# Tray loading station for small parts

## Who needs it
- Small assembly shops that still set nuts and similar parts into cavity plates by hand.
- We sell through dealers, who deliver, install and repair the machine, so spares should be catalogue items.

## What it is
- A floor-standing machine that shakes and tips two trays until loose parts lie in the cavities of a plate.

## What it must do
- Take two plates at once, with different parts if wanted. Customers' plates are 200 x 300 x 12 mm.
- Come with plates for M6 nuts (80 or more) and M8 nuts (60 or more).
- Fill 95 % of the cavities in one cycle.
- Hold 2 kg of parts a tray.
- Tip at least 15° fore and aft, within 1.5 s from level.
- Shake at an adjustable rate, up to at least 1,200 strokes a minute.
- Let the operator change plates by hand, without tools, and call up stored recipes.

## Where it works
- Indoors, two shifts a day, with no regular greasing.
- Plates 700 to 900 mm above the floor when level.
- Floor space in motion: 750 wide, 900 deep.
- It rolls through an 800 mm doorway, weighs under 150 kg, and then stands without floor anchors.
- 230 V single phase, 450 W at most.
- Stray parts must not reach the drives or the electrics.

## Safety
- Emergency stop to ISO 13850 within the operator's reach. The trays must stay where they are when power goes.

## Business
- 300 machines a year.
- Middle of the market: cost matters, but uptime matters more.

# The design

**What the shaking asks for**

The shaking rate sets most of the loads, so I start there. A four-pole motor gives 1,350 rpm, which clears the 1,200 asked for. With a throw of 1.5 mm each way, the peak acceleration is (2π × 22.5)² × 0.0015 = 30 m/s². I allow 11 kg for a table with its tray and 2 kg for the parts, so each side needs 13 × 30 = 390 N.

Both trays on one table would be simplest. That table would push the machine with 780 N, while 115 kg on rubber soles grips with about 0.5 × 115 × 9.81 = 560 N. It would walk. So I use two tables, driven by two eccentrics half a turn apart on one shaft, and their forces cancel. With one tray full and the other empty, 2 × 30 = 60 N remains, which the feet hold.

**Guiding a 3 mm stroke**

Linear rails are the obvious guide, but over 3 mm the balls never roll far enough to renew their grease film, and the brief rules out regular greasing. I stand each table on four leaf springs of stainless 301, 0.8 thick, 40 wide and 80 free. Bending stress at the stroke's end is 3 × 193,000 × 0.8 × 1.5 / 80² = 108 MPa, low for smooth spring-hard steel; fretting at the clamps lowers what it bears, so the leaves' life is to be tested. Four leaves give 31 N/mm, so a loaded table would swing at about 8 Hz by itself, well below the 22.5 Hz at which it is driven. They also take 46 N off the rod's peak, leaving about 344 N.

The 75 mm connecting rods rock by only asin(1.5/75) = 1.15°. A bonded rubber bush takes that at the small end, and the big end has a sealed 6005 bearing. At 344 N against a rating near 11 kN, its load life is over 30,000 million turns; two shifts use about 320 million a year. Both rings of the eccentric shaft's four ball bearings are pressed, so they need C3 clearance, and so do the spares.

The torque swings by about 344 × 0.0015 = 0.52 N m for both tables together. The 180 W motor gives 1.27 N m through a 1:1 toothed belt. It hangs below the tilt axis, where it balances part of the trays' weight.

**Tipping a top-heavy deck**

The tables lie high above the axis: 22 kg at about 185 mm gives 22 × 9.81 × 0.185 × sin 19° = 13 N m. With the cradle, the rim and all the parts in the reservoirs I estimate 33 N m, still to be measured.

A worm reducer straight on the tilt shaft would be neat. With the stepper driver set to 0.75 N m, 50:1 and 60 % efficiency, it gives 22 N m: too little. I put a 65 mm crank on the reducer and a 160 mm lever on the shaft, joined by a 250 mm link. The ratio is 2.24 at its lowest, so the deck gets at least 50 N m. At the motor's full 1.2 N m the crank sees 36 N m, under the reducer's 40. A spring-applied brake holds the deck when power goes.

The linkage reaches its dead centres at about 24°. I work to 19°, put limit sensors at 19.5° and rubber buffers at 20°, and let two screw heads stop the crank at 22.5°.

The shaft is C45, 25 mm at its seats, in two pillow blocks 350 apart. Milled aluminium stands carry them on a 12 mm steel base plate. This lies on four pads that are faced after the frame is welded, because welding would leave them out of plane.

**Getting nuts to lie flat**

Each cavity is a round pocket with a tapered pin. For M6 it is 12 across and 5.4 deep, so a 5.2 nut lies 0.2 below the face. A flat nut drops over the pin; one on edge rides on it and can shake off. At 23 mm pitch the plate holds 8 x 12 = 96. The M8 plate holds 7 x 10 = 70.

Behind each plate lies a reservoir whose floor is level with the plate. Low ribs between the columns divide the flow into lanes. Their places depend on the plate, and the floor is screwed in, so they stand on a loose insert, 4 thick and sunk level with the floor. The clamped plate closes the recess in front; once it is out, a finger in a notch below lifts the insert. Two kilograms of nuts take up about 0.8 litre. Tipped back 19° in a box 201 wide, they stand about 52 mm deep against the back wall, which rises 64 above the floor.

The trays are routed from phenolic laminate. Aluminium would nearly double the weight of these boards, adding about 7 kg and 210 N a side. Moulds aren't worth it for 600 trays a year that customers want altered.

A bought toggle clamp pushes a sliding gate against the plate, and the plate against the reservoir, with about 400 N. The plate has 1 mm of play at each side, so friction must hold it: 2 × 0.2 × 400 = 160 N against (1 + 2) × 30 = 90 N. The clamp's urethane tip relaxes under load; a trial must show that 225 N remain. Opened, the clamp draws the gate back 18.7 mm and the plate lifts out.

**Keeping stray parts out, and wires alive**

A bellows closes the gap between cabinet and deck, and a felt frame under each table surrounds the lid's windows. A trough behind the rim catches what runs off the lid.

Only three leads cross the tilt axis: shake motor, speed sensor and earth. Each hangs in its own loop, clamped at both ends and bent to no less than 7.5 diameters. PLC, inverter, stepper driver and 7-inch touch panel are bought. The electrics stand on an upright folded plate behind the left door, out from under the mechanism.

**Making and building 300 a year**

Laser-cut, folded and welded sheet suits the cabinet, and sawn 40 x 2 tube the frame. Bearing seats are milled in aluminium; shafts are turned. Only the doors' louvres need a form tool, in the turret punch.

The base plate goes on with its stands and tilt gear already fitted, and then the cabinet is lowered over it. The deck is built on the bench, set on the stands and pinned to the link while the bellows lies collapsed. Rim, tables and trays follow. For service, the bellows' collar unscrews from outside and drops.

**Check against the brief**

- Two plates of 200 x 300 x 12; 96 and 70 cavities against 80 and 60: met.
- 95 % filled: to be tested, with a recipe for each part.
- 2 kg a tray: to be tested, as parts hop. Tipped back, a settled heap stays 12 mm below the wall's top; tipped forward over an empty plate, it stands about 52 mm deep against the gate. One 50 high would be 2 mm too low, so the gate rises to the reservoir's 64, which leaves 12 mm there too. Where its sides end, 82 mm back, the heap is still 52 - 82 × tan 19° = 24 mm deep and the tray's walls stand 34 above the plate, which leaves 10; whether that holds hopping parts is to be tested.
- 15° within 1.5 s: met; at 15°/s it takes 1.0 s plus a ramp of 0.3 s, which needs about 3 N m beyond the 33, still under the 50.
- 1,200 strokes a minute: met, 1,350; the inverter adjusts it.
- Plate change by hand: met. Other columns want another rib insert, which lifts out by hand too; ribs cut into the screwed-in floor would take a key. Whether the insert lies still while shaking is to be tested. Recipes: not shown yet; PLC and touch panel are there, but the program that stores and recalls them has to be written.
- Plate height: met, 814 mm, within 700 to 900.
- Floor space: met without the guard asked for below, 645 wide over the feet and about 775 deep through the full tilt.
- Doorway: met without the guard, 645 against 800. Mass: met without it; adding up the pieces gives about 126 kg against 150, so the guard must stay under 24, and the 115 I specify must be raised.
- Standing without anchors: to be tested on a smooth floor; 60 N works against about 560 N of grip.
- 230 V single phase: met; inverter and 24 V supply both run from it. 450 W: about 280 for the shake motor, 125 for the 24 V side and 20 lost in the inverter, so 425; to be measured.
- No regular greasing: met, with sealed bearings, lined rod ends, leaves and rubber.
- Stray parts: bellows and felt shut them out from drives and electrics while the felt is sound. The tables rub on it, so its life is to be tested. The louvres have no dust filter.
- Emergency stop: missed. It cuts both drives and the brake closes, but the button sits 492 mm above the floor, below the 600 that ISO 13850 advises. There is no safety relay, so the performance level is still to be assessed. The button must move to the outside of the guard's fixed frame, at least 600 mm up, and a safety relay must cut both drives; the rail that carries the relays is nearly full, so its place is still to be found.
- Trays stay put without power: to be tested; the brake must hold 33 / (2.24 × 50) = 0.3 N m at most.
- Spares: partly met. Bearings, belt, motors, gearbox and controls are catalogue items; leaves, eccentric shaft, bellows and tray boards are not, so we must stock them for dealers.
- Price: not costed; parts and labour at 300 a year have to be worked out.

Some weak spots stay open. At full tilt the reservoir's back edge stands about 9 mm behind the trough, so parts that jump over it land on the floor; the trough must reach further back. With the trays level, the deck can press with about 50 / 0.345 = 145 N at their fronts. It presses harder nearer the axis, and toward full tilt, where the linkage's ratio grows, so we must assess the machine's risks before release. This one weighs most, as it can crush a hand: a guard round the trays, interlocked with both drives, must keep hands out, and its fit within 750 x 900 has to be worked out. The model below has neither this guard nor the changes to the stop; both hold up its release. Each door has 16 screws, which slows service; for uptime's sake they must give way to quick fasteners.

design.py (build123d, millimetres) builds the pieces and their assembly, and ends with product, the parts list, where each made piece names the folder of its shop programs. Its other words: bodies: what moves as one, the first standing still; joins: how the copies of a body hold; joints: a tree, each at 0 in the pose drawn; stops: copies that meet at the end of a range; loops: pins that close a linkage; couples: gears, screws, belts and cables; cables: drawn only; order: each copy with the way it comes from, and how far; show: about six seconds of the product at work; along: threaded on before the wire is fixed; slings: cloth or cord fast to two bodies; bends: pressed aside as the other moves; carries: the load of its use; yearly: how many are made in a year; spec: the ratings, loads, sizes and flows of such a product; drives: what moves each axis; tools: tool points with their payload; unit: two parts of one bought reducer or screw. Part 1 of 5:

FILE: design.py
"""Twin-tray parts aligner: two trays shake sideways in opposition on a deck that tips fore and aft."""

import math
from functools import cache

from build123d import *


UP, DOWN, RIGHT, LEFT, BACK, FRONT = (0, 0, 1), (0, 0, -1), (1, 0, 0), (-1, 0, 0), (0, 1, 0), (0, -1, 0)
LOW, HIGH = (Align.CENTER, Align.CENTER, Align.MIN), (Align.CENTER, Align.CENTER, Align.MAX)
BOTH = (-1, 1)


def corners(x, y):
    return [(i * x, j * y) for i in BOTH for j in BOTH]


def grid(xs, ys):
    return [(x, y) for x in xs for y in ys]


def row(count, pitch, middle=0):
    return [middle + (k - (count - 1) / 2) * pitch for k in range(count)]


def polar(radius, angle):
    return radius * math.cos(math.radians(angle)), radius * math.sin(math.radians(angle))


# Screws and holes
PITCH = {3: 0.5, 4: 0.7, 5: 0.8, 6: 1, 8: 1.25, 10: 1.5, 12: 1.75, 16: 2}
TAP_DRILL = {3: 2.5, 4: 3.3, 5: 4.2, 6: 5, 8: 6.8, 10: 8.5, 12: 10.2, 16: 14}
CLEAR = {3: 3.4, 4: 4.5, 5: 5.5, 6: 6.6, 8: 9, 10: 11}
SUNK_HEAD = 2.24  # ISO 10642 head, in diameters
LEAD_IN, SLEEVE_EDGE = 0.5, 0.3
TOMMY = 5  # cross hole for a tommy bar
CLINCH = {4: (5.4, 7.9), 5: (6.4, 8.7)}  # self-clinching nuts: hole, body
CLINCH_HOLE = CLINCH[4][0]
RIVET_NUT_HOLE, RIVET_NUT_HEAD, RIVET_NUT_L, RIVET_NUT_THREAD = 7, (10, 1), 12, 5.5  # blind rivet nut M5
PRESS, SHAFT_FIT = 0.02, 0.01  # of an outer ring in its N7 seat, a bush or a dowel; of an inner ring on its k5 seat
SWITCH_HOLE = 22.3  # IEC 60947-5-1 panel hole
DOWEL, DOWEL_L, DOWEL_IN = 6, 16, 8  # ISO 2338
DOWEL_DEPTH, DOWEL_DRILL = DOWEL_IN + 0.5, DOWEL - 0.2
DOWEL_TIGHT, DOWEL_SLIP, DOWEL_LOOSE = DOWEL - PRESS, DOWEL + 0.05, DOWEL + 0.1  # where it is pressed in, in the mating piece, and in a tray

# Cabinet
SHEET, PLATE = 1.5, 2
CORNER_GAP = 0.3  # between two folded walls
CAB_W, CAB_D, CAB_R, CAB_Z, CAB_TOP = 600, 520, 40, 90, 460
SHELL_H = CAB_TOP - SHEET - CAB_Z
NECK_W, NECK_D, NECK_R, NECK_TOP = 520, 430, 30, 525
NECK_H = NECK_TOP - PLATE - CAB_TOP
BUTTON_Z, BUTTON_X = 492, [0, 78, 156]  # start, reset, emergency stop
RECESS_W, RECESS_Z, RECESS_H, RECESS_SLOPE = 404, 254, 167, 22.5
RECESS_L = RECESS_H / math.cos(math.radians(RECESS_SLOPE))
RECESS_DEEP = RECESS_H * math.tan(math.radians(RECESS_SLOPE))
SCREEN, SCREEN_CUT, SCREEN_AT = (204, 150), (192, 138), (48, 86)
SELECTOR_AT = (-130, 118)
DOOR_W, DOOR_H, DOOR_R, DOOR_Z = 380, 340, 50, 270
DOOR_OPENING = (320, 270)
DOOR_HOLES = grid(row(4, 92), (-152, 152)) + grid((-174, 174), row(4, 72))
LOUVRE_L, LOUVRE_W, LOUVRE_H = 84, 15, 6
LOUVRE_COLUMNS, LOUVRE_ROWS = row(3, 114), row(6, 41, 6)
COVER_W, COVER_H, COVER_R, COVER_OPENING, COVER_AT = 280, 300, 20, (220, 240), (-95, 0)  # rear cover
COVER_HOLES = grid(row(3, 110), (-136, 136)) + [(-126, 0), (126, 0)]
FAN_AT, FAN_PITCH, GRILLE_D, GRILLE_PITCH, GRILLE_SLOT = (125, 40), 105, 112, 9, 5  # fan and mains gland sit in the fixed rear wall
GLAND_AT, GLAND_D, GLAND_PITCH = (222, -80), 16, 1.5
GLAND_HOLE = GLAND_D + 0.2
EARTH_AT, DOOR_EARTH, SHELL_EARTH, RIM_EARTH = (70, 20), (0, -120), (205, -20), (-180, -185)  # earth studs of rear cover, doors, shell and rim
SHOULDER_OPENINGS = [(450, 250, 0), (300, 325, 37.5)]  # width, depth, middle
SHOULDER_HOLES = corners(195, 148)

# Feet and castors
FOOT_X, FOOT_Y, FOOT_D, FOOT_THREAD = 260, 220, 125, 16
CASTOR_X, CASTOR_Y, CASTOR_HOLES = 148, 203, corners(24, 24)

# Welded frame and base plate
TUBE, TUBE_WALL, TUBE_R, VENT = 40, 2, 4, 5
POST_X, POST_Y, POST_L = 265, 225, 340
FRAME_Z = CAB_Z + SHEET
FRAME_TOP = FRAME_Z + POST_L
SIDE_RAIL_L, CROSS_RAIL_L = 2 * POST_Y - TUBE, 2 * POST_X - TUBE
FRONT_RAIL_Y = -148  # set back behind the touch panel
FLOOR_GAP = 1.5  # between floor plate and shell
FOOT_PLATE, FOOT_PLATE_R, FOOT_PLATE_AT = (172, 74, 12), 10, (199, 208)
PAD, PAD_Y, PAD_STOCK, PAD_RUN_OUT = (30, 15, 60), 130, 1, 14  # flat bar; faced and tapped on the welded frame, into a hole of the rail
BASE_W, BASE_D, BASE_T, BASE_Y = 570, 400, 12, 35
BASE_Z = FRAME_TOP + PAD[1]
BASE_TOP = BASE_Z + BASE_T
BASE_OPENING, BASE_OPENING_Y, BASE_OPENING_R = (220, 295), 47.5, 20
LEAD_HOLES = [(-212, 0), (-212, -70)]  # glands for the leads of the tilt sensors and of the buttons

# Tilt axis
PIVOT_Z, TILT, LIMIT_TILT, BUFFER_TILT = 605, 19, 19.5, 20  # past the working range a limit sensor trips first, then the keel meets a buffer
PILLOW_X, PILLOW_H, PILLOW_BOLTS = 175, 36.5, 105  # UCP205
STAND_H, STAND_T, STAND_W, STAND_FOOT = PIVOT_Z - PILLOW_H - BASE_TOP, 38, 140, (204, 20)
STAND_WINDOW, STAND_WINDOW_Y, STAND_BOLT, STAND_DOWEL = (100, 54), 49, 89, 58
SHAFT_D, SHAFT_MID_D, SHAFT_L = 25, 30, 400
ARM_T, SLIT, PINCH = 20, 2, 8  # cheeks, lever and crank
CHEEK_X = 125
LEVER_X = CHEEK_X - ARM_T
LEFT_SHOULDER = CHEEK_X - 1  # the shaft's left shoulder stands clear, so that the cradle's dowels alone space the cheeks
PILLOW_DOWELS, PILLOW_SPACER = row(2, 60), (32, 15.5)
KEYS = {14: (5, 5, 3), 18: (6, 6, 3.5), 25: (8, 7, 4)}  # DIN 6885 by shaft: width, height, depth in the shaft
SHAFT_KEYS = [(-CHEEK_X - ARM_T / 2, 18), (CHEEK_X, 36)]  # middle, length; the long one serves cheek and lever
CHEEK_W, CHEEK_KEEL, CHEEK_WINDOW, CHEEK_WINDOW_Y = 210, 20, (150, 48), 60
CHEEK_BOLTS, CHEEK_DOWELS = row(3, 85), row(2, 90)
HUB_W, HUB_L, PINCH_AT = 44, 40, 26  # the slit lug of a clamp hub
LEVER_L, CRANK_L, LINK_L, HUB_R, TIP_R = 160, 65, 250, 26, 15  # the dead centres lie at 24 degrees of tilt
CRANK_Y, CRANK_Z, CRANK_BORE = 130, 355, 18
CRANK_STOP_R, CRANK_STOP_ANGLES = 56, (77, 265)  # two screw heads stop the crank at 22.5 degrees of tilt, short of its dead centres; a buffer is by then squeezed 3.5
ROD_END_H, ROD_END_B, ROD_END_D, LINK_WASHER_T = 50, 16, 12, 4
LINK_WASHER_D, LINK_SEAT = 16, 5  # the washers are pressed so deep into lever and crank
LINK_X = LEVER_X - LINK_WASHER_T - ROD_END_B / 2
LINK_ROD_L, LINK_ROD_D, LINK_THREAD_L = LINK_L - 2 * ROD_END_H + 36, 15, 30
BRACKET_X, BRACKET_T, BRACKET_W, BRACKET_LOW = 128, 16, 100, 66
BRACKET_H = BASE_Z - CRANK_Z
BRACKET_BOLTS, BRACKET_DOWELS = row(3, 38), row(2, 38)
SPIGOT, FLANGE_PCD = 60, 75  # size 40 worm reducer and IEC 63 B14 motor alike
FLANGE_HOLES = [polar(FLANGE_PCD / 2, a) for a in (45, 135, 225, 315)]
WORM_RATIO, WORM_OFFSET, REDUCER_T, REDUCER_INPUT = 50, 40, 72, 70
BUFFER_Y, BUFFER_H, BUFFER_POST_D, BUFFER_STUD = 80, 20, 16, (10, 11)
BUFFER_POST_L = PIVOT_Z - CHEEK_KEEL - BUFFER_H - BASE_TOP
SENSOR_D, SENSOR_L, SENSOR_GAP = 12, 45, 2
FLAG_LEAD = 4  # degrees by which the finger's edge runs ahead of its middle
SENSORS = [(92, -LIMIT_TILT - FLAG_LEAD), (112, 0), (92, LIMIT_TILT + FLAG_LEAD)]  # radius and angle: a limit, level, and the other limit
SENSOR_PLATE, SENSOR_PLATE_HOLES = (136, 62), [(-61, 0), (61, 0)]
SENSOR_SET = 2  # degrees each way in their slots
SENSOR_PLATE_Y = 53  # above the stand's foot
FLAG_HOLES, FLAG_W, FLAG_L = [(-22, 16), (22, 16)], 12, 104
VANE_W, VANE_ANGLE = 16, 24  # it covers the level sensor all the way to one side, so that homing knows its way

# The three leads that flex as the deck tips: each is clamped at both ends of a loop of its own
MOTOR_LEAD_D, THIN_LEAD_D = 7, 4
P_CLIP_W, P_CLIP_T, P_CLIP_LINER, P_CLIP_SCREW = 12, 0.8, 1.5, {MOTOR_LEAD_D: 12, THIN_LEAD_D: 11}  # band, rubber, and from the lead to the screw
MOTOR_LOOP_Y, THIN_LOOPS_Y, LOOP_Z = -135, (115, 140), 255  # where they rise to the electrical plate: motor, speed sensor and earth; the height at which they begin to turn
LOOP_ARM_Y, LOOP_ARM_W, LOOP_ARM_OUT, LOOP_ARM_SCREWS = 90, 24, 37, (40, 70)  # on the left cheek; it holds the thin leads over the base plate's opening
LOOP_ARM_KNEE, LOOP_ARM_CLIPS, LOOP_ARM_EDGE = 25, -45, 10  # heights about the tilt axis, and the margin round its holes
EDGE_GUARD = (14, 2, 0.2)  # leg, wall and grip

# Deck
CRADLE_Z, CRADLE_W, CRADLE_D, CRADLE_T, CRADLE_R = 721, 490, 212, 15, 8
CRADLE_TOP, CHEEK_H = CRADLE_Z + CRADLE_T, CRADLE_Z - PIVOT_Z
CRADLE_WAIST, ACCESS_D = (80, 160), 22
# Each table stands on two pairs of leaf springs, so that nothing rolls or slides over the short stroke.
# At its ends a leaf bears 108 MPa and the table sinks 0.02; four leaves give 31 N/mm, and each buckles at 2 kN.
LEAF_T, LEAF_W, LEAF_FREE, LEAF_GRIP = 0.8, 40, 80, 16
LEAF_Y, LEAF_SPAN, LEAF_SCREWS, LEAF_THREAD, LEAF_CLAMP_T = 130, 120, row(2, 22), 13, 4
STEM_W, STEM_BOLTS, STEM_DOWELS, STEM_ACCESS, TONGUE_W = 70, row(2, 54), row(2, 28), 11, 96  # a pair's post hangs under a tongue of the cradle
THROW, ECC_DROP, ROD_L = 1.5, 35, 75
ECC_Z, PIN_X = CRADLE_Z - ECC_DROP, math.sqrt(ROD_L**2 - THROW**2)
MAIN_BEARING, BIG_BEARING = (20, 47, 14), (25, 47, 12)  # 6204-2RS and 6005-2RS, with C3 clearance because both rings are pressed
SMALL_BUSH, BUSH_SLEEVE, BUSH_PRESS, ROD_WASHER = (10, 25, 18), (15, 20), 0.05, (10.5, 30, 2.5)  # bonded rubber bush and its inner sleeve: the small end rocks only 1.2 degrees, and nothing in it rolls or slides
COLLAR_D, COLLAR_Y, MAIN_Y, THREAD_END, ECC_END, TAIL_D = 34, 4, 47, 76, 104, 14
ABUT_D, ABUT_T, BIG_WASHER_T = 30, 2, 3  # shoulder and washer of a big end, both about its own eccentric
SHAFT_RELIEF = (0.8, 2)  # depth and width, behind the M20 x 1 threads
SLEEVE_D, SLEEVE_NOSE, SLEEVE_L = 33, (28, 4), MAIN_Y - COLLAR_Y - BIG_BEARING[2] - BIG_WASHER_T
TAIL_KEY, TAIL_FLAT = (-90, 20), (26, 6)  # middle and length of the key; length and depth of the sensor's flat, which lies well beyond the sensor's reach
BLOCK_Y, BLOCK_T, BLOCK_W, BLOCK_LOW, BLOCK_PASS = 45, 20, 96, 33, 40
BLOCK_BOLTS, BLOCK_DOWELS, BLOCK_HOLES = row(2, 72), row(2, 42), grid((-38, 38), (-22, 4))
ROD_T, ROD_LIP, ROD_SHOULDER, ROD_R = 18, 2, 5, (30, 19)
CIRCLIP = (49.5, 1.85, 1.75)  # DIN 472 for a bore of 47: groove, its width, ring
LUG_W, LUG_T, LUG_Y, LUG_BOLTS, LUG_WINDOW = 40, 20, 21, row(2, 26), (54, 32)
EAR_W, EAR_T, EAR_R, EAR_GAP = 64, 5, 5, 1  # until its table is on, a lug rests on the cradle with two ears; at work they run clear of it
BELT_PITCH, BELT_TEETH, PULLEY_TEETH, BELT_W = 5, 95, 30, 15  # HTD 5M
BELT_SPAN = (BELT_TEETH - PULLEY_TEETH) * BELT_PITCH / 2
MOTOR_Z, MOTOR_Y, MOTOR_PLATE_T, MOTOR_PLATE_TOP, BELT_SLOT = ECC_Z - BELT_SPAN, -BLOCK_Y - BLOCK_T, 10, 30, 6
PICKUP_DROP, PICKUP_REACH, PICKUP_TOP, PICKUP_Y = 40, 36, -14, 21  # bracket of the speed sensor
HANGERS, LID_POSTS, STANDOFF_L = corners(205, 94), grid(row(3, 235), (-100, 100)), 20

# Bellows, rim and trough
RIM_Z, RIM_TOP = CRADLE_Z - STANDOFF_L - PLATE, CRADLE_TOP + STANDOFF_L + PLATE
RIM_H = RIM_TOP - PLATE - RIM_Z
BELLOWS_W, BELLOWS_D, PLEATS, PLEAT_DEPTH, PLEAT_BEVEL, CLOTH = 528, 436, 12, 16, 26, 1
BELLOWS_OPENING, BELLOWS_FRAME = (444, 354), (488, 396)
STRIP_HOLES = [(65, 188), (195, 188), (233, 90)]  # of one quarter of the lower cuff, which turns inward
CUFF_HOLES = [p for x, y in STRIP_HOLES for p in corners(x, y)]
COLLAR_IN, COLLAR_H, COLLAR_BEVEL = 12, 16, 14  # the top is an upright collar under the rim: unscrewed from outside, the bellows drops on to the neck
COLLAR_SCREWS, COLLAR_SCREW_DROP = (row(4, 134), row(2, 180)), 9  # along the long and the short sides
FLANGE_W, FLANGE_D = BELLOWS_W - 2 * (COLLAR_IN + 2 * CLOTH), BELLOWS_D - 2 * (COLLAR_IN + 2 * CLOTH)  # over the deck flange's lips
FLANGE_EAR, LIP_SHORT, KEY_HOLE = (34, 26), 16, 7  # its ears; how far its lips end from the corners; for a key to the belt's screws
LID_WINDOW = (150, 46)  # round the bar of a pair of leaves
LID_SEAL = (206, 322, 6, 5)  # a felt frame round the windows under each table: width, depth, strip, free height
TROUGH_W, TROUGH_D, TROUGH_H = 640, 112, 30
GUSSET, GUSSET_X = (100, 26, 4), 180  # length, root and toe

# Tables and trays
TABLE_Z, TABLE_T, TABLE_W, TABLE_D, TABLE_X = RIM_TOP + 4, 10, 210, 380, 145
TABLE_CBORE, BAR_SCREWS = (10, 5.4), row(3, 44)
LUG_L, LEAF_Z = TABLE_Z - ECC_Z, TABLE_Z - LEAF_GRIP - LEAF_FREE / 2
TRAY_X, TRAY_Z = 151, TABLE_Z + TABLE_T
TRAY_W, TRAY_T, TRAY_FRONT, TRAY_BACK, TRAY_R = 254, 10, -345, 295, 10
TRAY_BOLTS, TRAY_DOWELS = grid((-50, 50), row(3, 168)), [(0, -168), (0, 168)]
BOARD, BAY_W, SLIDE_PLAY = 12, 226, 0.5  # laminate, and the room between the walls
WALL_H, WALL_FRONT, WALL_R, WALL_BEVEL = 66, -300, 10, 2
WALL_X, WALL_SCREWS = (BAY_W + BOARD) / 2, row(5, 135, -2.5)
RUNNER_W, RUNNER_H = 24, 20
RUNNER_X, RUNNER_SCREWS = (BAY_W - RUNNER_W) / 2, (WALL_FRONT + 9, 195)
BED_Z = TRAY_T + RUNNER_H  # gate, jig and reservoir lie at this height
BOX_W = BAY_W - 2 * SLIDE_PLAY
SIDE_X = (BOX_W - BOARD) / 2
RES_L, RES_H = 200, 76
RES_FRONT = TRAY_BACK - RES_L
RIB_W, RIB_H, RIB_FROM, RIB_TO = 4, 3, 12, 160
INSERT_W, INSERT_L, INSERT_T, INSERT_R, INSERT_PLAY, FINGER_D = 160, 168, 4, 5, 0.3, 36  # the loose board that carries the ribs, and the notch under its front edge
RES_HOLES = grid((-95, 95), (40, 160))
RES_SIDE_SCREWS, RES_BACK_SCREWS, END_SCREWS = (25, 135), (-60, 60), (24, 50)
JIG_W, JIG_L = 200, 300
JIG_FRONT = RES_FRONT - JIG_L
COARSE = {"d": 16, "depth": 7, "x": row(7, 26), "y": row(10, 28), "pin": (5.4, 3.4, 5.8)}  # cavities for M8 nuts
FINE = {"d": 12, "depth": 5.4, "x": row(8, 23), "y": row(12, 23), "pin": (4, 2.4, 4.4)}  # cavities for M6 nuts
# A tapered pin (root, tip, height) stands in each cavity: a flat nut drops over it, and one on edge rides on it and shakes off
GATE_Y, GATE_H, GATE_SIDE_END = -282, RES_H, -188  # tipped forward, the heap stands as deep here as in the reservoir
GATE_FLOOR_L = JIG_FRONT - GATE_Y - BOARD
GATE_SIDE_L = GATE_SIDE_END - GATE_Y - BOARD
GATE_SIDE_SCREWS, GATE_TOE = (20, 50), 1  # the toe rides over the corner of the jig
GUIDE_L, GUIDE_H, GUIDE_X = RES_FRONT - GATE_SIDE_END - 2, 24, (BAY_W - BOARD) / 2
GUIDE_Y = (RES_FRONT + GATE_SIDE_END) / 2
GUIDE_SCREWS = row(2, 200, GUIDE_Y)
CLAMP_PAD_T, CLAMP_PAD_D, CLAMP_PAD_Y, CLAMP_SEAT = 8, 22, -313, (48, 20)
CLAMP_PAD_HOLES = [(-116, 0), (116, 0)]
CLAMP_Y, CLAMP_H, CLAMP_HOLES = -341, 21, grid((-18, 18), (5, 25))
CLAMP_Z = TRAY_T + CLAMP_PAD_T + CLAMP_H
CATCH_W, CATCH_D, CATCH_H, CATCH_Z, CATCH_SCREWS = 36, 16, 21, 35, row(2, 26)  # slotted block on the gate
CATCH_POCKET, CATCH_SLOT, TIP_D, TIP_L = 16, 6.5, 14, 12
CATCH_DEEP, CATCH_TOP = TIP_L + 0.5, CLAMP_Z - CATCH_Z + 1  # pocket for the tip, and the centre of the slot's round end
SQUEEZE = 0.8  # of the urethane tip when shut: about 400 N on gate and jig
TOGGLE_LINK, TOGGLE_CRANK, TOGGLE_PAST, TOGGLE_SWING = 22, 10, 3, 180
TOGGLE_BODY, TOGGLE_FOOT, TOGGLE_PLATE, TOGGLE_PIN, PLUNGER_D = 18, 3, 2.5, 4, 12
GRIP_D, GRIP_L, GRIP_Y = 16, 42, -18

# Electrical plate: it stands upright behind the left door, between side rail and base plate, and walls the gear off from the mechanism
PANEL_X, PANEL_Z = -167, FRAME_Z + TUBE + RIVET_NUT_HEAD[1]  # its face, and the underside of its foot
PANEL_W, PANEL_H, PANEL_T, PANEL_FOOT, PANEL_LIP = 356, BASE_Z - PANEL_Z, 2.5, 113, 24
PANEL_SIDE_H, PANEL_HEAD_W = 255, 248  # above its side lips it narrows, to pass the upper rails
PANEL_FOOT_SCREWS, PANEL_HEAD_SCREWS, PANEL_HEAD_OUT = row(2, 240), row(2, 226), 14
DIN_Y, DIN_L, DIN_SCREWS = 212, 330, row(3, 150)
SUPPLY_AT, SUPPLY_HOLES = (0, 105), corners(58.5, 38.5)
INVERTER_AT, INVERTER_HOLES = (-128, 90), [(-24, -59), (24, 59)]
DRIVER_AT, DRIVER_HOLES = (124, 85), [(0, -56), (0, 56)]
FILTER_AT, FILTER_HOLES = (0, 28), [(-37, 0), (37, 0)]
PANEL_EARTH, DECK_SOCKETS, PANEL_CLIP_Y = (-87, 30), [(30, 290), (-105, 290)], 162  # the sockets of shake motor and speed sensor, and the row of their leads' clips
MODULES = {"Terminals": (-115, 86, 56, 46), "Breaker": (-52, 36, 82, 76), "Contactor": (-11, 45, 78, 88), "Drive relay": (23, 22, 76, 68), "Brake relay": (43, 16, 76, 68),
           "Fuse terminal": (54.5, 6, 58, 68), "PLC": (108, 100, 90, 86)}  # x, width, length, height


def shifted(points, by):
    return [(x + by[0], y + by[1]) for x, y in points]


def facing(way, points):
    """Places whose z points out of a face: for its holes, and for the screws in them."""
    return [Plane(origin=p, z_dir=way).location for p in points]


def aimed(origin, x, z):
    return Plane(origin=origin, x_dir=x, z_dir=z).location


def upright(origin, way):
    """The place of a piece that is drawn with y up and whose z points along way."""
    return aimed(origin, Vector(UP).cross(Vector(way)), way)


def level(points, z, way=UP):
    return facing(way, [(x, y, z) for x, y in points])


def drilled(d, depth):
    Cylinder(d / 2, depth, align=HIGH, mode=Mode.SUBTRACT)


def tapped(d, depth):
    """A blind thread, drilled three pitches deeper."""
    drilled(d, depth)
    drilled(TAP_DRILL[d], depth + 3 * PITCH[d])


def sunk(d, mouth):
    Cone(d / 2, mouth / 2, (mouth - d) / 2, align=HIGH, mode=Mode.SUBTRACT)


def countersunk(d, depth):
    drilled(CLEAR[d], depth)
    sunk(CLEAR[d], SUNK_HEAD * d)


def seat(d, depth):
    """A reamed or bored hole with its lead-in."""
    drilled(d, depth)
    sunk(d, d + 2 * LEAD_IN)


def dowel_hole(d=DOWEL_SLIP):
    """Blind, and drilled a little deeper than it is reamed."""
    seat(d, DOWEL_DEPTH)
    drilled(DOWEL_DRILL, DOWEL_DEPTH + 1)


def turned(outline):
    """The solid of an outline of (radius, z) about z."""
    with BuildPart() as part:
        with BuildSketch(Plane.XZ):
            Polygon(*outline, align=None)
        revolve(axis=Axis.Z)
    return part.part


# ---------------------------------------------------------------- Frame


def square_tube(length, holes, d):
    with BuildPart() as tube:
        with BuildSketch():
            RectangleRounded(TUBE, TUBE, TUBE_R)
            RectangleRounded(TUBE - 2 * TUBE_WALL, TUBE - 2 * TUBE_WALL, TUBE_R - TUBE_WALL, mode=Mode.SUBTRACT)
        extrude(amount=length / 2, both=True)
        with Locations(*facing(BACK, [(0, TUBE / 2, z) for z in holes])):
            drilled(d, 2 * TUBE_WALL)
    return tube.part


def make_post():
    return square_tube(POST_L, [0], VENT)


RUN_OUTS = facing(FRONT, [(0, -TUBE / 2, s * PAD_Y) for s in BOTH])


def make_side_rail():
    """The small holes of the lower left one take the electrical plate's rivet nuts, and the large ones of the upper two lie under the pads; the others are vents."""
    with BuildPart() as rail:
        add(square_tube(SIDE_RAIL_L, PANEL_FOOT_SCREWS, RIVET_NUT_HOLE))
        with Locations(*RUN_OUTS):
            drilled(PAD_RUN_OUT, 2 * TUBE_WALL)
    return rail.part


def make_cross_rail():
    return square_tube(CROSS_RAIL_L, [0], VENT)


FOOT_PLATE_STUD = (FOOT_X - FOOT_PLATE_AT[0], FOOT_Y - FOOT_PLATE_AT[1])
FOOT_PLATE_HOLES = shifted(CASTOR_HOLES, (CASTOR_X - FOOT_PLATE_AT[0], CASTOR_Y - FOOT_PLATE_AT[1]))


def make_foot_plate():
    with BuildPart() as plate:
        with BuildSketch():
            RectangleRounded(*FOOT_PLATE[:2], FOOT_PLATE_R)
            with Locations(FOOT_PLATE_STUD):
                Circle(FOOT_THREAD / 2, mode=Mode.SUBTRACT)
            with Locations(*FOOT_PLATE_HOLES):
                Circle(3, mode=Mode.SUBTRACT)  # M6
        extrude(amount=FOOT_PLATE[2])
    return plate.part


def make_top_pad():
    with BuildPart() as pad:
        Box(*PAD, align=(Align.CENTER, Align.MIN, Align.CENTER))
        with Locations(*facing(FRONT, [(0, 0, 0)])):
            drilled(10, PAD[1])  # M10
    return pad.part


def make_floor_plate():
    with BuildPart() as plate:
        with BuildSketch():
            RectangleRounded(CAB_W - 2 * (SHEET + FLOOR_GAP), CAB_D - 2 * (SHEET + FLOOR_GAP), CAB_R - SHEET - FLOOR_GAP)
            with Locations(*corners(*FOOT_PLATE_AT)):  # the foot plates reach through
                RectangleRounded(FOOT_PLATE[0] + 1, FOOT_PLATE[1] + 1, FOOT_PLATE_R + 0.5, mode=Mode.SUBTRACT)
        extrude(amount=SHEET)
    return plate.part


BASE_BOLTS = corners(POST_X, PAD_Y)
BASE_BRACKET_BOLTS = [(BRACKET_X + BRACKET_T / 2, CRANK_Y + y) for y in BRACKET_BOLTS]
BASE_BRACKET_DOWELS = [(BRACKET_X + BRACKET_T / 2, CRANK_Y + y) for y in BRACKET_DOWELS]
BASE_STAND_BOLTS, BASE_STAND_DOWELS = corners(PILLOW_X, STAND_BOLT), corners(PILLOW_X, STAND_DOWEL)
BUFFERS = [(-CHEEK_X - ARM_T / 2, s * BUFFER_Y) for s in BOTH]
BASE_EARTH = (-215, 45)
BASE_PANEL_SCREWS = grid([PANEL_X - PANEL_HEAD_OUT], PANEL_HEAD_SCREWS)


def make_base_plate():
    with BuildPart() as plate:
        with BuildSketch():
            with Locations((0, BASE_Y)):
                RectangleRounded(BASE_W, BASE_D, 15)
            with Locations((0, BASE_OPENING_Y)):  # for the shake motor, the link and the cable loops
                RectangleRounded(*BASE_OPENING, BASE_OPENING_R, mode=Mode.SUBTRACT)
            with Locations(*LEAD_HOLES):
                Circle(GLAND_D / 2, mode=Mode.SUBTRACT)  # M16 x 1.5
        extrude(amount=BASE_T)
        with Locations(*level(BASE_BOLTS, BASE_T)):
            countersunk(10, BASE_T)
        with Locations(*level(BASE_STAND_BOLTS + BUFFERS, BASE_T)):
            drilled(10, BASE_T)  # M10
        with Locations(*level(BASE_BRACKET_BOLTS, BASE_T)):
            drilled(CLEAR[8], BASE_T)
        with Locations(*level(BASE_STAND_DOWELS + BASE_BRACKET_DOWELS, BASE_T)):
            seat(DOWEL_TIGHT, BASE_T)
        with Locations(*level(BASE_PANEL_SCREWS, BASE_T)):
            drilled(CLEAR[4], BASE_T)
        with Locations(*level(SHOULDER_HOLES + [BASE_EARTH], BASE_T)):
            drilled(5, BASE_T)  # M5
    return plate.part


PANEL_NUTS = [(x, DIN_Y) for x in DIN_SCREWS] + shifted(INVERTER_HOLES, INVERTER_AT) + shifted(DRIVER_HOLES, DRIVER_AT) + shifted(FILTER_HOLES, FILTER_AT)
PANEL_FOOT_HOLES = facing(BACK, [(x, PANEL_T, POST_X + PANEL_X) for x in PANEL_FOOT_SCREWS])
PANEL_HEAD_HOLES = facing(FRONT, [(x, PANEL_H - PANEL_T, PANEL_HEAD_OUT) for x in PANEL_HEAD_SCREWS])
PANEL_CLIP_SCREWS = [(-MOTOR_LOOP_Y - P_CLIP_SCREW[MOTOR_LEAD_D], PANEL_CLIP_Y)] + [(P_CLIP_SCREW[THIN_LEAD_D] - y, PANEL_CLIP_Y) for y in THIN_LOOPS_Y]
PANEL_HOLES = [(PANEL_FOOT_HOLES, CLEAR[6]), (PANEL_HEAD_HOLES + level(PANEL_NUTS + [PANEL_EARTH], 0), CLINCH_HOLE), (level(PANEL_CLIP_SCREWS, 0), CLINCH[5][0]),
               (level(shifted(SUPPLY_HOLES, SUPPLY_AT), 0), CLEAR[3]), (level(DECK_SOCKETS, 0), GLAND_HOLE)]


def make_electrical_plate():
    """Its face lies on z = 0, y up; foot, head and both side lips fold toward the gear."""
    t, w = PANEL_T, PANEL_W / 2 - PANEL_T
    with BuildPart() as plate:
        with BuildSketch(Plane.YZ):
            add(folded([(t, PANEL_FOOT), (t, 0), (PANEL_H - t, 0), (PANEL_H - t, PANEL_LIP)], t))
        extrude(amount=w - t - CORNER_GAP, both=True)
        with Locations(*[(s * (PANEL_HEAD_W + PANEL_W) / 2, PANEL_SIDE_H, 0) for s in BOTH]):
            Box(PANEL_W, PANEL_H, 3 * PANEL_LIP, align=(Align.CENTER, Align.MIN, Align.CENTER), mode=Mode.SUBTRACT)
        with BuildSketch(Plane.XZ.offset(-PANEL_SIDE_H)):
            add(folded([(-w, PANEL_LIP), (-w, 0), (w, 0), (w, PANEL_LIP)], t))
        extrude(amount=PANEL_SIDE_H - 2 * t - CORNER_GAP)
        for places, d in PANEL_HOLES:
            with Locations(*places):
                drilled(d, t)
    return plate.part


# ---------------------------------------------------------------- Cabinet


def band(width, depth, radius, height):
    """A strip rolled round four corners and welded shut at the back."""
    with BuildPart() as strip:
        with BuildSketch():
            RectangleRounded(width, depth, radius)
            RectangleRounded(width - 2 * SHEET, depth - 2 * SHEET, radius - SHEET, mode=Mode.SUBTRACT)
        extrude(amount=height)
    return strip.part


def wall(way, distance, z):
    """An upright outer face, seen from outside."""
    return Plane(upright(Vector(way) * distance + Vector(0, 0, z), way))


FAN_HOLES = shifted(corners(FAN_PITCH / 2, FAN_PITCH / 2), FAN_AT)


def make_shell():
    with BuildPart() as shell:
        add(band(CAB_W, CAB_D, CAB_R, SHELL_H))
        with BuildSketch(wall(FRONT, CAB_D / 2, RECESS_Z + RECESS_H / 2 - CAB_Z)):
            Rectangle(RECESS_W, RECESS_H)
        with BuildSketch(*[wall(way, CAB_W / 2, DOOR_Z - CAB_Z) for way in (LEFT, RIGHT)]):
            RectangleRounded(*DOOR_OPENING, 30)
            with Locations(*DOOR_HOLES):
                Circle(CLINCH_HOLE / 2)
        with BuildSketch(wall(BACK, CAB_D / 2, DOOR_Z - CAB_Z)):
            with Locations(COVER_AT):
                RectangleRounded(*COVER_OPENING, 15)
                with Locations(*COVER_HOLES):
                    Circle(CLINCH_HOLE / 2)
            with Locations(*FAN_HOLES):
                Circle(CLEAR[4] / 2)
            with Locations(GLAND_AT):
                Circle(GLAND_HOLE / 2)
            for y in row(12, GRILLE_PITCH):
                with Locations((FAN_AT[0], FAN_AT[1] + y)):
                    SlotOverall(round(2 * math.sqrt((GRILLE_D / 2) ** 2 - y**2)), GRILLE_SLOT)
        extrude(amount=-2 * SHEET, mode=Mode.SUBTRACT)
    return shell.part


def make_shoulder():
    with BuildPart() as shoulder:
        with BuildSketch():
            RectangleRounded(CAB_W, CAB_D, CAB_R)
            for width, depth, middle in SHOULDER_OPENINGS:
                with Locations((0, middle)):
                    RectangleRounded(width, depth, 10, mode=Mode.SUBTRACT)
            with Locations(*SHOULDER_HOLES):
                Circle(CLEAR[5] / 2, mode=Mode.SUBTRACT)
        extrude(amount=SHEET)
    return shoulder.part


def make_neck():
    with BuildPart() as neck:
        add(band(NECK_W, NECK_D, NECK_R, NECK_H))
        with BuildSketch(wall(FRONT, NECK_D / 2, BUTTON_Z - CAB_TOP)):
            with Locations(*[(x, 0) for x in BUTTON_X]):
                Circle(SWITCH_HOLE / 2)
        extrude(amount=-2 * SHEET, mode=Mode.SUBTRACT)
    return neck.part


def make_neck_flange():
    with BuildPart() as flange:
        with BuildSketch():
            RectangleRounded(NECK_W, NECK_D, NECK_R)
            RectangleRounded(*BELLOWS_OPENING, 8, mode=Mode.SUBTRACT)
            with Locations(*CUFF_HOLES):
                Circle(CLINCH_HOLE / 2, mode=Mode.SUBTRACT)
        extrude(amount=PLATE)
    return flange.part


def folded(points, thickness):
    """The section of a strip whose hollow side follows the points, turning left, with an inner radius of one thickness."""
    ways = [(Vector(b) - Vector(a)).normalized() for a, b in zip(points, points[1:])]
    rights = [Vector(w.Y, -w.X) for w in ways]
    mitres = [rights[0], *((a + b) / (1 + a.dot(b)) for a, b in zip(rights, rights[1:])), rights[-1]]
    outer = [Vector(p) + m * thickness for p, m in zip(points, mitres)]
    with BuildSketch() as section:
        with BuildLine():
            FilletPolyline(*points, radius=thickness)
            FilletPolyline(*outer, radius=2 * thickness)
            Line(points[0], outer[0])
            Line(points[-1], outer[-1])
        make_face()
    return section.sketch


def make_recess_panel():
    """The face lies on z = 0 and runs up along y; the roof folds forward at its top."""
    reach = polar(RECESS_DEEP, 90 + RECESS_SLOPE)
    with BuildPart() as panel:
        with BuildSketch(Plane.YZ):
            add(folded([(0, 0), (RECESS_L, 0), (RECESS_L + reach[0], reach[1])], SHEET))
        extrude(amount=RECESS_W / 2, both=True)
        with BuildSketch():
            with Locations(SCREEN_AT):
                Rectangle(*SCREEN_CUT)
            with Locations(SELECTOR_AT):
                Circle(SWITCH_HOLE / 2)
        extrude(amount=-SHEET, mode=Mode.SUBTRACT)
    return panel.part


def make_recess_side():
    with BuildPart() as side:
        with BuildSketch():
            Polygon((0, -4), (4, -4), (RECESS_DEEP + 6, RECESS_H + 4), (0, RECESS_H + 4), align=None)
        extrude(amount=SHEET)
    return side.part


@cache
def louvre(lift):
    """A hood, open along its lower edge, whose face stands lift above the door's back."""
    l, w, h = LOUVRE_L / 2, LOUVRE_W / 2, LOUVRE_H
    with BuildPart() as hood:
        with BuildSketch(Plane.YZ):
            Polygon((-w, -1), (w, -1), (w, lift), (-w, lift + h), align=None)
        extrude(amount=l, both=True)
        with BuildSketch(Plane.XZ):
            Polygon((-l, -1), (l, -1), (l, lift), (l - h, lift + h), (h - l, lift + h), (-l, lift), align=None)
        extrude(amount=w, both=True, mode=Mode.INTERSECT)
    return hood.part


def make_door():
    with BuildPart() as door:
        with BuildSketch():
            RectangleRounded(DOOR_W, DOOR_H, DOOR_R)
            with Locations(*DOOR_HOLES):
                Circle(CLEAR[4] / 2, mode=Mode.SUBTRACT)
        extrude(amount=SHEET)
        with Locations(*grid(LOUVRE_COLUMNS, LOUVRE_ROWS)):
            add(louvre(SHEET))
            add(louvre(0), mode=Mode.SUBTRACT)
    return door.part


def make_rear_cover():
    with BuildPart() as cover:
        with BuildSketch():
            RectangleRounded(COVER_W, COVER_H, COVER_R)
            with Locations(*COVER_HOLES, EARTH_AT):
                Circle(CLEAR[4] / 2, mode=Mode.SUBTRACT)
        extrude(amount=SHEET)
    return cover.part


def make_bellows_strip():
    """A quarter of the ring that holds the lower cuff; turned over, it serves the next corner."""
    with BuildPart() as strip:
        with BuildSketch():
            RectangleRounded(*BELLOWS_FRAME, 14)
            RectangleRounded(*BELLOWS_OPENING, 8, mode=Mode.SUBTRACT)
            with Locations((1, 1)):
                Rectangle(NECK_W, NECK_D, align=Align.MIN, mode=Mode.INTERSECT)
            with Locations(*STRIP_HOLES):
                Circle(CLEAR[4] / 2, mode=Mode.SUBTRACT)
        extrude(amount=PLATE)
    return strip.part


# ---------------------------------------------------------------- Tilt axis


def make_stand():
    foot_w, foot_h = STAND_FOOT
    half = [(foot_w / 2, 0), (foot_w / 2, foot_h), (STAND_W / 2, foot_h), (STAND_W / 2, STAND_H)]
    with BuildPart() as stand:
        with BuildSketch() as outline:
            Polygon(*half, *[(-x, y) for x, y in half[::-1]], align=None)
            fillet([v for v in outline.vertices() if abs(abs(v.X) - STAND_W / 2) + abs(v.Y - foot_h) < 0.01], 9)
            with Locations((0, STAND_WINDOW_Y)):
                RectangleRounded(*STAND_WINDOW, 10, mode=Mode.SUBTRACT)
        extrude(amount=STAND_T)
        with Locations(*facing(BACK, [(s * STAND_BOLT, foot_h, STAND_T / 2) for s in BOTH])):
            drilled(CLEAR[10], foot_h)
        with Locations(*facing(BACK, [(s * PILLOW_BOLTS / 2, STAND_H, STAND_T / 2) for s in BOTH])):
            tapped(10, 22)
        with Locations(*facing(BACK, [(x, STAND_H, STAND_T / 2) for x in PILLOW_DOWELS])):
            dowel_hole(DOWEL_TIGHT)
        with Locations(*facing(FRONT, [(s * STAND_DOWEL, 0, STAND_T / 2) for s in BOTH])):
            dowel_hole()
        with Locations(*level(shifted(SENSOR_PLATE_HOLES, (0, SENSOR_PLATE_Y)), STAND_T)):
            tapped(5, 10)
    return stand.part


def keyseat(shaft, z, length):
    """The pocket of a DIN 6885 A key, on the +x side of a shaft along z."""
    width, height, depth = KEYS[shaft]
    with BuildPart() as pocket:
        with BuildSketch(Plane(origin=(shaft / 2 - depth, 0, z), x_dir=UP, z_dir=RIGHT)):
            SlotOverall(length, width)
        extrude(amount=height + 3)
    return pocket.part


def keyway_top(shaft):
    width, height, depth = KEYS[shaft]
    return shaft / 2 - depth + height + 0.3


def make_tilt_shaft():
    r, mid, end = SHAFT_D / 2, SHAFT_MID_D / 2, SHAFT_L / 2
    with BuildPart() as shaft:
        add(turned([(0, -end), (r - 1, -end), (r, 1 - end), (r, -LEFT_SHOULDER), (mid, -LEFT_SHOULDER), (mid, LEVER_X), (r, LEVER_X), (r, end - 1), (r - 1, end), (0, end)]))
        for z, length in SHAFT_KEYS:
            add(keyseat(SHAFT_D, z, length), mode=Mode.SUBTRACT)
    return shaft.part


def clamp_hub(bore, turn=0):
    """Bore with its keyway, turned from +y; slit toward -y, with the pinch screw across it from +x."""
    with Locations((0, 0, ARM_T)):
        seat(bore, ARM_T)
    with Locations(*facing(DOWN, [(0, 0, 0)])):
        sunk(bore, bore + 2 * LEAD_IN)
    Box(KEYS[bore][0], keyway_top(bore), ARM_T, rotation=(0, 0, turn), align=(Align.CENTER, Align.MIN, Align.MIN), mode=Mode.SUBTRACT)
    Box(SLIT, HUB_L, ARM_T, align=(Align.CENTER, Align.MAX, Align.MIN), mode=Mode.SUBTRACT)
    with Locations(*facing(RIGHT, [(HUB_W / 2, -PINCH_AT, ARM_T / 2)])):
        drilled(CLEAR[PINCH], HUB_W / 2)
        drilled(PINCH, HUB_W)


LOOP_ARM_HOLES = grid([LOOP_ARM_Y], LOOP_ARM_SCREWS)
CHEEK_ARM_HOLES = level([(-x, y) for x, y in LOOP_ARM_HOLES], 0, DOWN)


def make_cheek():
    slope, drop = math.tan(math.radians(BUFFER_TILT)), CHEEK_KEEL / math.cos(math.radians(BUFFER_TILT))  # the keel lands flat on a buffer
    half = [(HUB_W / 2, -HUB_L), (HUB_W / 2, slope * HUB_W / 2 - drop), (CHEEK_W / 2, slope * CHEEK_W / 2 - drop), (CHEEK_W / 2, CHEEK_H)]
    with BuildPart() as cheek:
        with BuildSketch() as outline:
            Polygon(*half, *[(-x, y) for x, y in half[::-1]], align=None)
            fillet(outline.vertices().group_by(Axis.Y)[1] + outline.vertices().group_by(Axis.Y)[2], 7)
            with Locations((0, CHEEK_WINDOW_Y)):
                RectangleRounded(*CHEEK_WINDOW, 12, mode=Mode.SUBTRACT)
        extrude(amount=ARM_T)
        clamp_hub(SHAFT_D, 90)
        with Locations(*facing(BACK, [(x, CHEEK_H, ARM_T / 2) for x in CHEEK_BOLTS])):
            tapped(8, 19)
        with Locations(*facing(BACK, [(x, CHEEK_H, ARM_T / 2) for x in CHEEK_DOWELS])):
            dowel_hole()
        with Locations(*level(FLAG_HOLES, ARM_T), *CHEEK_ARM_HOLES):
            tapped(5, 10)
    return cheek.part


LOOP_ARM_NUTS = [(y - P_CLIP_SCREW[THIN_LEAD_D], LOOP_ARM_CLIPS) for y in THIN_LOOPS_Y]
LOOP_ARM_TOP = LOOP_ARM_SCREWS[1] + LOOP_ARM_EDGE


def make_loop_arm():
    """Its back lies on z = 0 of the cheek's inner face, about the tilt axis; it steps inward, and widens for two clips."""
    t, near, far, end = PLATE, LOOP_ARM_Y - LOOP_ARM_W / 2, LOOP_ARM_Y + LOOP_ARM_W / 2, THIN_LOOPS_Y[1] + LOOP_ARM_EDGE / 2
    knee, middle, low = LOOP_ARM_KNEE, LOOP_ARM_OUT / 2, LOOP_ARM_CLIPS - LOOP_ARM_EDGE
    with BuildPart() as arm:
        with BuildSketch(Plane.YZ.offset(near)):
            add(folded([(knee, middle), (knee, t), (LOOP_ARM_TOP, t)], t))
            add(folded([(knee - t, middle), (knee - t, LOOP_ARM_OUT - t), (low, LOOP_ARM_OUT - t)], t))
        extrude(amount=LOOP_ARM_W)
        with BuildSketch(Plane.XY.offset(LOOP_ARM_OUT - t)):
            Polygon((far, low), (end, low), (end, LOOP_ARM_CLIPS + LOOP_ARM_EDGE), (far, 0), align=None)
        extrude(amount=t)
        with Locations(*level(LOOP_ARM_HOLES, t)):
            drilled(CLEAR[5], t)
        with Locations(*level(LOOP_ARM_NUTS, LOOP_ARM_OUT)):
            drilled(CLINCH[5][0], t)
    return arm.part


def clamp_arm(bore, reach):
    """An arm along +y, from a clamp hub to the M10 thread of a shoulder screw."""
    with BuildPart() as arm:
        with BuildSketch():
            Polygon((-HUB_W / 2, -HUB_L), (HUB_W / 2, -HUB_L), (HUB_W / 2, HUB_R), (TIP_R, reach), (-TIP_R, reach), (-HUB_W / 2, HUB_R), align=None)
            with Locations((0, reach)):
                Circle(TIP_R)
                Circle(5, mode=Mode.SUBTRACT)
        extrude(amount=ARM_T)
        clamp_hub(bore)
        with Locations((0, reach, ARM_T)):
            seat(LINK_WASHER_D, LINK_SEAT)
    return arm.part


def make_lever():
    return clamp_arm(SHAFT_D, LEVER_L)


def make_crank():
    return clamp_arm(CRANK_BORE, CRANK_L)


def make_link_rod():
    r, end, step = ROD_END_D / 2, LINK_ROD_L / 2, LINK_ROD_L / 2 - LINK_THREAD_L
    half = [(LINK_ROD_D / 2, step - 3), (r - 1.3, step - 3), (r - 1.3, step), (r, step), (r, end - 1.3), (r - 1.3, end), (0, end)]  # M12 with its relief
    with BuildPart() as rod:
        add(turned([(x, -z) for x, z in half[::-1]] + half))
        with Locations(*facing(RIGHT, [(LINK_ROD_D / 2, 0, 0)])):
            drilled(TOMMY, LINK_ROD_D)
    return rod.part


def sleeve(bore, outside, length):
    r, R, c = bore / 2, outside / 2, SLEEVE_EDGE
    return turned([(r, 0), (R, 0), (R, length - c), (R - c, length), (r + c, length), (r, length - c)])


def make_link_washer():
    return sleeve(ROD_END_D + 0.1, LINK_WASHER_D + PRESS, LINK_SEAT + LINK_WASHER_T - 0.1)


def make_pillow_spacer():
    return sleeve(SHAFT_D + 0.1, *PILLOW_SPACER)


CRANK_STOPS = [polar(CRANK_STOP_R, 180 - a) for a in CRANK_STOP_ANGLES]


def make_reducer_bracket():
    with BuildPart() as bracket:
        with BuildSketch() as outline:
            with Locations((0, -BRACKET_LOW)):
                Rectangle(BRACKET_W, BRACKET_LOW + BRACKET_H, align=(Align.CENTER, Align.MIN))
            fillet(outline.vertices().group_by(Axis.Y)[0], 20)
            with Locations(*CRANK_STOPS):
                Circle(4, mode=Mode.SUBTRACT)  # M8
        extrude(amount=BRACKET_T)
        with Locations(*facing(DOWN, [(0, 0, 0)])):
            seat(SPIGOT, BRACKET_T)
        with Locations(*level(FLANGE_HOLES, BRACKET_T)):
            countersunk(6, BRACKET_T)
        with Locations(*facing(BACK, [(x, BRACKET_H, BRACKET_T / 2) for x in BRACKET_BOLTS])):
            tapped(8, 17)
        with Locations(*facing(BACK, [(x, BRACKET_H, BRACKET_T / 2) for x in BRACKET_DOWELS])):
            dowel_hole()
    return bracket.part


def make_buffer_post():
    (d, stud), R, top = BUFFER_STUD, BUFFER_POST_D / 2, BUFFER_POST_L
    with BuildPart() as post:
        add(turned([(0, -stud), (d / 2 - 1.1, -stud), (d / 2, 1.1 - stud), (d / 2, -2.5), (d / 2 - 1.1, -2.5), (d / 2 - 1.1, 0), (R, 0), (R, top - LEAD_IN), (R - LEAD_IN, top), (0, top)]))
        with Locations((0, 0, top)):
            tapped(6, 20)
        with Locations(*facing(RIGHT, [(R, 0, top / 2)])):
            drilled(TOMMY, 2 * R)
    return post.part


SENSOR_PIVOT = (0, PIVOT_Z - BASE_TOP - SENSOR_PLATE_Y)
SENSOR_HOLES = shifted([polar(radius, angle - 90) for radius, angle in SENSORS], SENSOR_PIVOT)


def make_sensor_plate():
    with BuildPart() as plate:
        with BuildSketch():
            RectangleRounded(*SENSOR_PLATE, 4)
            with Locations(*SENSOR_PLATE_HOLES):
                Circle(CLEAR[5] / 2, mode=Mode.SUBTRACT)
            for at, (radius, angle) in zip(SENSOR_HOLES, SENSORS):  # the slots set level and limits
                with Locations(at):
                    SlotCenterToCenter(2 * polar(radius, SENSOR_SET)[1], SENSOR_D + 0.4, rotation=angle, mode=Mode.SUBTRACT)
        extrude(amount=PLATE)
    return plate.part


def make_flag():
    """The finger trips the limit sensors; the vane at its end has its edge over the level sensor."""
    inner, outer = [[polar(radius, k * VANE_ANGLE / 2 - 90) for k in range(3)] for radius in (FLAG_L, FLAG_L + VANE_W)]
    with BuildPart() as flag:
        with BuildSketch() as outline:
            Polygon((-30, 25), (-30, 0), (-FLAG_W / 2, -40), (-FLAG_W / 2, -FLAG_L), (FLAG_W / 2, -FLAG_L), (FLAG_W / 2, -40), (30, 0), (30, 25), align=None)
            fillet([v for v in outline.vertices() if v.Y > 1 - FLAG_L], 3)
            with BuildLine():
                ThreePointArc(*outer)
                Line(outer[-1], inner[-1])
                ThreePointArc(*inner[::-1])
                Line(inner[0], outer[0])
            make_face()
            Circle(PILLOW_SPACER[0] / 2 + 1, mode=Mode.SUBTRACT)
            with Locations(*FLAG_HOLES):
                Circle(CLEAR[5] / 2, mode=Mode.SUBTRACT)
        extrude(amount=PLATE)
    return flag.part


# ---------------------------------------------------------------- Deck and shake drive

CRADLE_BOLTS = grid((-CHEEK_X - ARM_T / 2, CHEEK_X + ARM_T / 2), CHEEK_BOLTS) + grid(BLOCK_BOLTS, (-BLOCK_Y - BLOCK_T / 2, BLOCK_Y + BLOCK_T / 2))
LEAF_PAIRS = corners(TABLE_X, LEAF_Y)
CRADLE_STEM_BOLTS, CRADLE_STEM_DOWELS = [[(x + along, y) for x, y in LEAF_PAIRS for along in holes] for holes in (STEM_BOLTS, STEM_DOWELS)]
CRADLE_DOWELS = grid((-CHEEK_X - ARM_T / 2, CHEEK_X + ARM_T / 2), CHEEK_DOWELS) + grid(BLOCK_DOWELS, [-BLOCK_Y - BLOCK_T / 2]) + CRADLE_STEM_DOWELS  # the rear block is tightened where its bearing puts it
LUGS = [(s * ROD_L, s * (LUG_Y + LUG_T / 2)) for s in BOTH]
DECK_EARTHS = [(-84, 55), (-60, -95)]  # to the terminals, and on to the rim

def make_cradle():
    with BuildPart() as cradle:
        with BuildSketch() as outline:
            Rectangle(CRADLE_W, CRADLE_D)
            with Locations((-TABLE_X, 0), (TABLE_X, 0)):  # a leaf passes on either side of each tongue
                Rectangle(TONGUE_W, 2 * LEAF_Y + LEAF_W)
            fillet(outline.vertices(), CRADLE_R)
            with Locations((-CRADLE_W / 2, 0), (CRADLE_W / 2, 0)):
                RectangleRounded(*CRADLE_WAIST, 12, mode=Mode.SUBTRACT)
            with Locations(*LUGS):
                RectangleRounded(*LUG_WINDOW, 8, mode=Mode.SUBTRACT)
            with Locations(*corners(PILLOW_X, PILLOW_BOLTS / 2)):  # a driver reaches the pillow blocks' screws here
                Circle(ACCESS_D / 2, mode=Mode.SUBTRACT)
        extrude(amount=CRADLE_T)
        for points, d in ((LID_POSTS + DECK_EARTHS, 4), (CRADLE_BOLTS, CLEAR[8]), (CRADLE_STEM_BOLTS, CLEAR[6]), (HANGERS, CLEAR[5])):
            with Locations(*level(points, CRADLE_T)):
                drilled(d, CRADLE_T)
        with Locations(*level(CRADLE_DOWELS, CRADLE_T)):
            seat(DOWEL_TIGHT, CRADLE_T)
    return cradle.part


STEM_H = CRADLE_Z - LEAF_Z + LEAF_FREE / 2
STEM_TOP_BOLTS, STEM_TOP_DOWELS = [facing(BACK, [(x, STEM_H, LEAF_W / 2) for x in holes]) for holes in (STEM_BOLTS, STEM_DOWELS)]
POST_ENDS = [facing((s, 0, 0), [(s * LEAF_SPAN / 2, -LEAF_GRIP / 2, LEAF_W / 2 + z) for z in LEAF_SCREWS]) for s in BOTH]
BAR_ENDS = [facing((s, 0, 0), [(s * LEAF_SPAN / 2, y, LEAF_GRIP / 2) for y in LEAF_SCREWS]) for s in BOTH]


def make_leaf_post():
    """An inverted T, y up; the leaves are clamped to the ends of its cross bar, and are free from y = 0."""
    with BuildPart() as post:
        with BuildSketch() as outline:
            Rectangle(LEAF_SPAN, LEAF_GRIP, align=(Align.CENTER, Align.MAX))
            Rectangle(STEM_W, STEM_H, align=(Align.CENTER, Align.MIN))
            fillet(outline.vertices().group_by(Axis.Y)[1].sort_by(Axis.X)[1:3], 10)
        extrude(amount=LEAF_W)
        with Locations(*STEM_TOP_BOLTS):
            tapped(6, 18)
        with Locations(*STEM_TOP_DOWELS):
            dowel_hole()
        with Locations(*POST_ENDS[0], *POST_ENDS[1]):
            tapped(5, LEAF_THREAD)
    return post.part


def make_leaf_bar():
    """It joins the tops of two leaves, and carries the table; the post's screws go in through it."""
    with BuildPart() as bar:
        Box(LEAF_SPAN, LEAF_W, LEAF_GRIP, align=LOW)
        for holes, d in ((BAR_SCREWS, 5), (STEM_BOLTS, STEM_ACCESS)):
            with Locations(*level(grid(holes, [0]), LEAF_GRIP)):
                drilled(d, LEAF_GRIP)
        with Locations(*BAR_ENDS[0], *BAR_ENDS[1]):
            tapped(5, LEAF_THREAD)
    return bar.part


LEAF_ENDS = row(2, LEAF_FREE + LEAF_GRIP)


def make_leaf_spring():
    with BuildPart() as leaf:
        with BuildSketch():
            RectangleRounded(LEAF_W, LEAF_FREE + 2 * LEAF_GRIP, 2)
            with Locations(*grid(LEAF_SCREWS, LEAF_ENDS)):
                Circle(CLEAR[5] / 2, mode=Mode.SUBTRACT)
        extrude(amount=LEAF_T)
    return leaf.part


def make_leaf_clamp():
    with BuildPart() as clamp:
        with BuildSketch():
            RectangleRounded(LEAF_W, LEAF_GRIP, 2)
            with Locations(*grid(LEAF_SCREWS, [0])):
                Circle(CLEAR[5] / 2, mode=Mode.SUBTRACT)
        extrude(amount=LEAF_CLAMP_T)
    return clamp.part


def make_bearing_block():
    with BuildPart() as block:
        with BuildSketch() as outline:
            with Locations((0, (ECC_DROP - BLOCK_LOW) / 2)):
                Rectangle(BLOCK_W, ECC_DROP + BLOCK_LOW)
            fillet(outline.vertices().group_by(Axis.Y)[0], 6)
            Circle(BLOCK_PASS / 2, mode=Mode.SUBTRACT)
            with Locations(*BLOCK_HOLES):
                Circle(3, mode=Mode.SUBTRACT)  # M6
        extrude(amount=BLOCK_T)
        with Locations((0, 0, BLOCK_T)):
            seat(MAIN_BEARING[1] - PRESS, MAIN_Y + MAIN_BEARING[2] - BLOCK_Y)
        with Locations(*facing(BACK, [(x, ECC_DROP, BLOCK_T / 2) for x in BLOCK_BOLTS])):
            tapped(8, 18)
        with Locations(*facing(BACK, [(x, ECC_DROP, BLOCK_T / 2) for x in BLOCK_DOWELS])):
            dowel_hole()
    return block.part


ECC_SEAT_END, MAIN_END = COLLAR_Y + BIG_BEARING[2] + BIG_WASHER_T - 0.5, MAIN_Y + MAIN_BEARING[2]


def make_eccentric_shaft():
    r, tail, big, collar = MAIN_BEARING[0] / 2, TAIL_D / 2, (BIG_BEARING[0] + SHAFT_FIT) / 2, COLLAR_Y - ABUT_T
    depth, width = SHAFT_RELIEF
    half = [(COLLAR_D / 2, collar), (r + SHAFT_FIT / 2, collar), (r + SHAFT_FIT / 2, MAIN_END - width), (r - depth, MAIN_END - width), (r - depth, MAIN_END), (r, MAIN_END), (r, THREAD_END - depth), (r - depth, THREAD_END),
            (tail, THREAD_END), (tail, ECC_END - LEAD_IN), (tail - LEAD_IN, ECC_END), (0, ECC_END)]
    with BuildPart() as shaft:
        add(turned([(x, -z) for x, z in half[::-1]] + half))
        for s in BOTH:  # two eccentrics, half a turn apart
            with Locations((s * THROW, 0, 0)):
                add(turned([(0, s * collar), (ABUT_D / 2, s * collar), (ABUT_D / 2, s * COLLAR_Y), (big, s * COLLAR_Y), (big, s * (ECC_SEAT_END - LEAD_IN)), (big - LEAD_IN, s * ECC_SEAT_END), (0, s * ECC_SEAT_END)]))
        add(keyseat(TAIL_D, *TAIL_KEY), mode=Mode.SUBTRACT)
        with Locations((tail - TAIL_FLAT[1], 0, ECC_END)):  # the speed sensor sees this flat once a turn
            Box(TAIL_D, TAIL_D, TAIL_FLAT[0], align=(Align.MIN, Align.CENTER, Align.MAX), mode=Mode.SUBTRACT)
    return shaft.part


def make_big_end_washer():
    return sleeve(BIG_BEARING[0] + 0.1, ABUT_D, BIG_WASHER_T)


def make_shaft_sleeve():
    """Its wide end covers the eccentric washer all round; its nose bears on the main bearing's inner ring."""
    (nose, nose_l), r, R, c = SLEEVE_NOSE, MAIN_BEARING[0] / 2 + 0.05, SLEEVE_D / 2, SLEEVE_EDGE
    return turned([(r, 0), (R, 0), (R, SLEEVE_L - nose_l), (nose / 2, SLEEVE_L - nose_l), (nose / 2, SLEEVE_L - c), (nose / 2 - c, SLEEVE_L), (r + c, SLEEVE_L), (r, SLEEVE_L - c)])


def make_connecting_rod():
    lean = math.degrees(math.acos((ROD_R[0] - ROD_R[1]) / ROD_L))
    (x0, y0), (x1, y1) = polar(ROD_R[0], lean), polar(ROD_R[1], lean)
    with BuildPart() as rod:
        with BuildSketch():
            with BuildLine():
                Line((x0, y0), (ROD_L + x1, y1))
                ThreePointArc((ROD_L + x1, y1), (ROD_L + ROD_R[1], 0), (ROD_L + x1, -y1))
                Line((ROD_L + x1, -y1), (x0, -y0))
                ThreePointArc((x0, -y0), (-ROD_R[0], 0), (x0, y0))
            make_face()
        extrude(amount=ROD_T)
        with Locations((0, 0, ROD_T)):
            drilled(BIG_BEARING[1] - ROD_SHOULDER, ROD_T)
            seat(BIG_BEARING[1] - PRESS, ROD_T - ROD_LIP)
        with Locations((ROD_L, 0, ROD_T)):
            seat(SMALL_BUSH[1] - BUSH_PRESS, ROD_T)
        with Locations((0, 0, ROD_LIP + BIG_BEARING[2] + CIRCLIP[1])):
            drilled(*CIRCLIP[:2])
    return rod.part
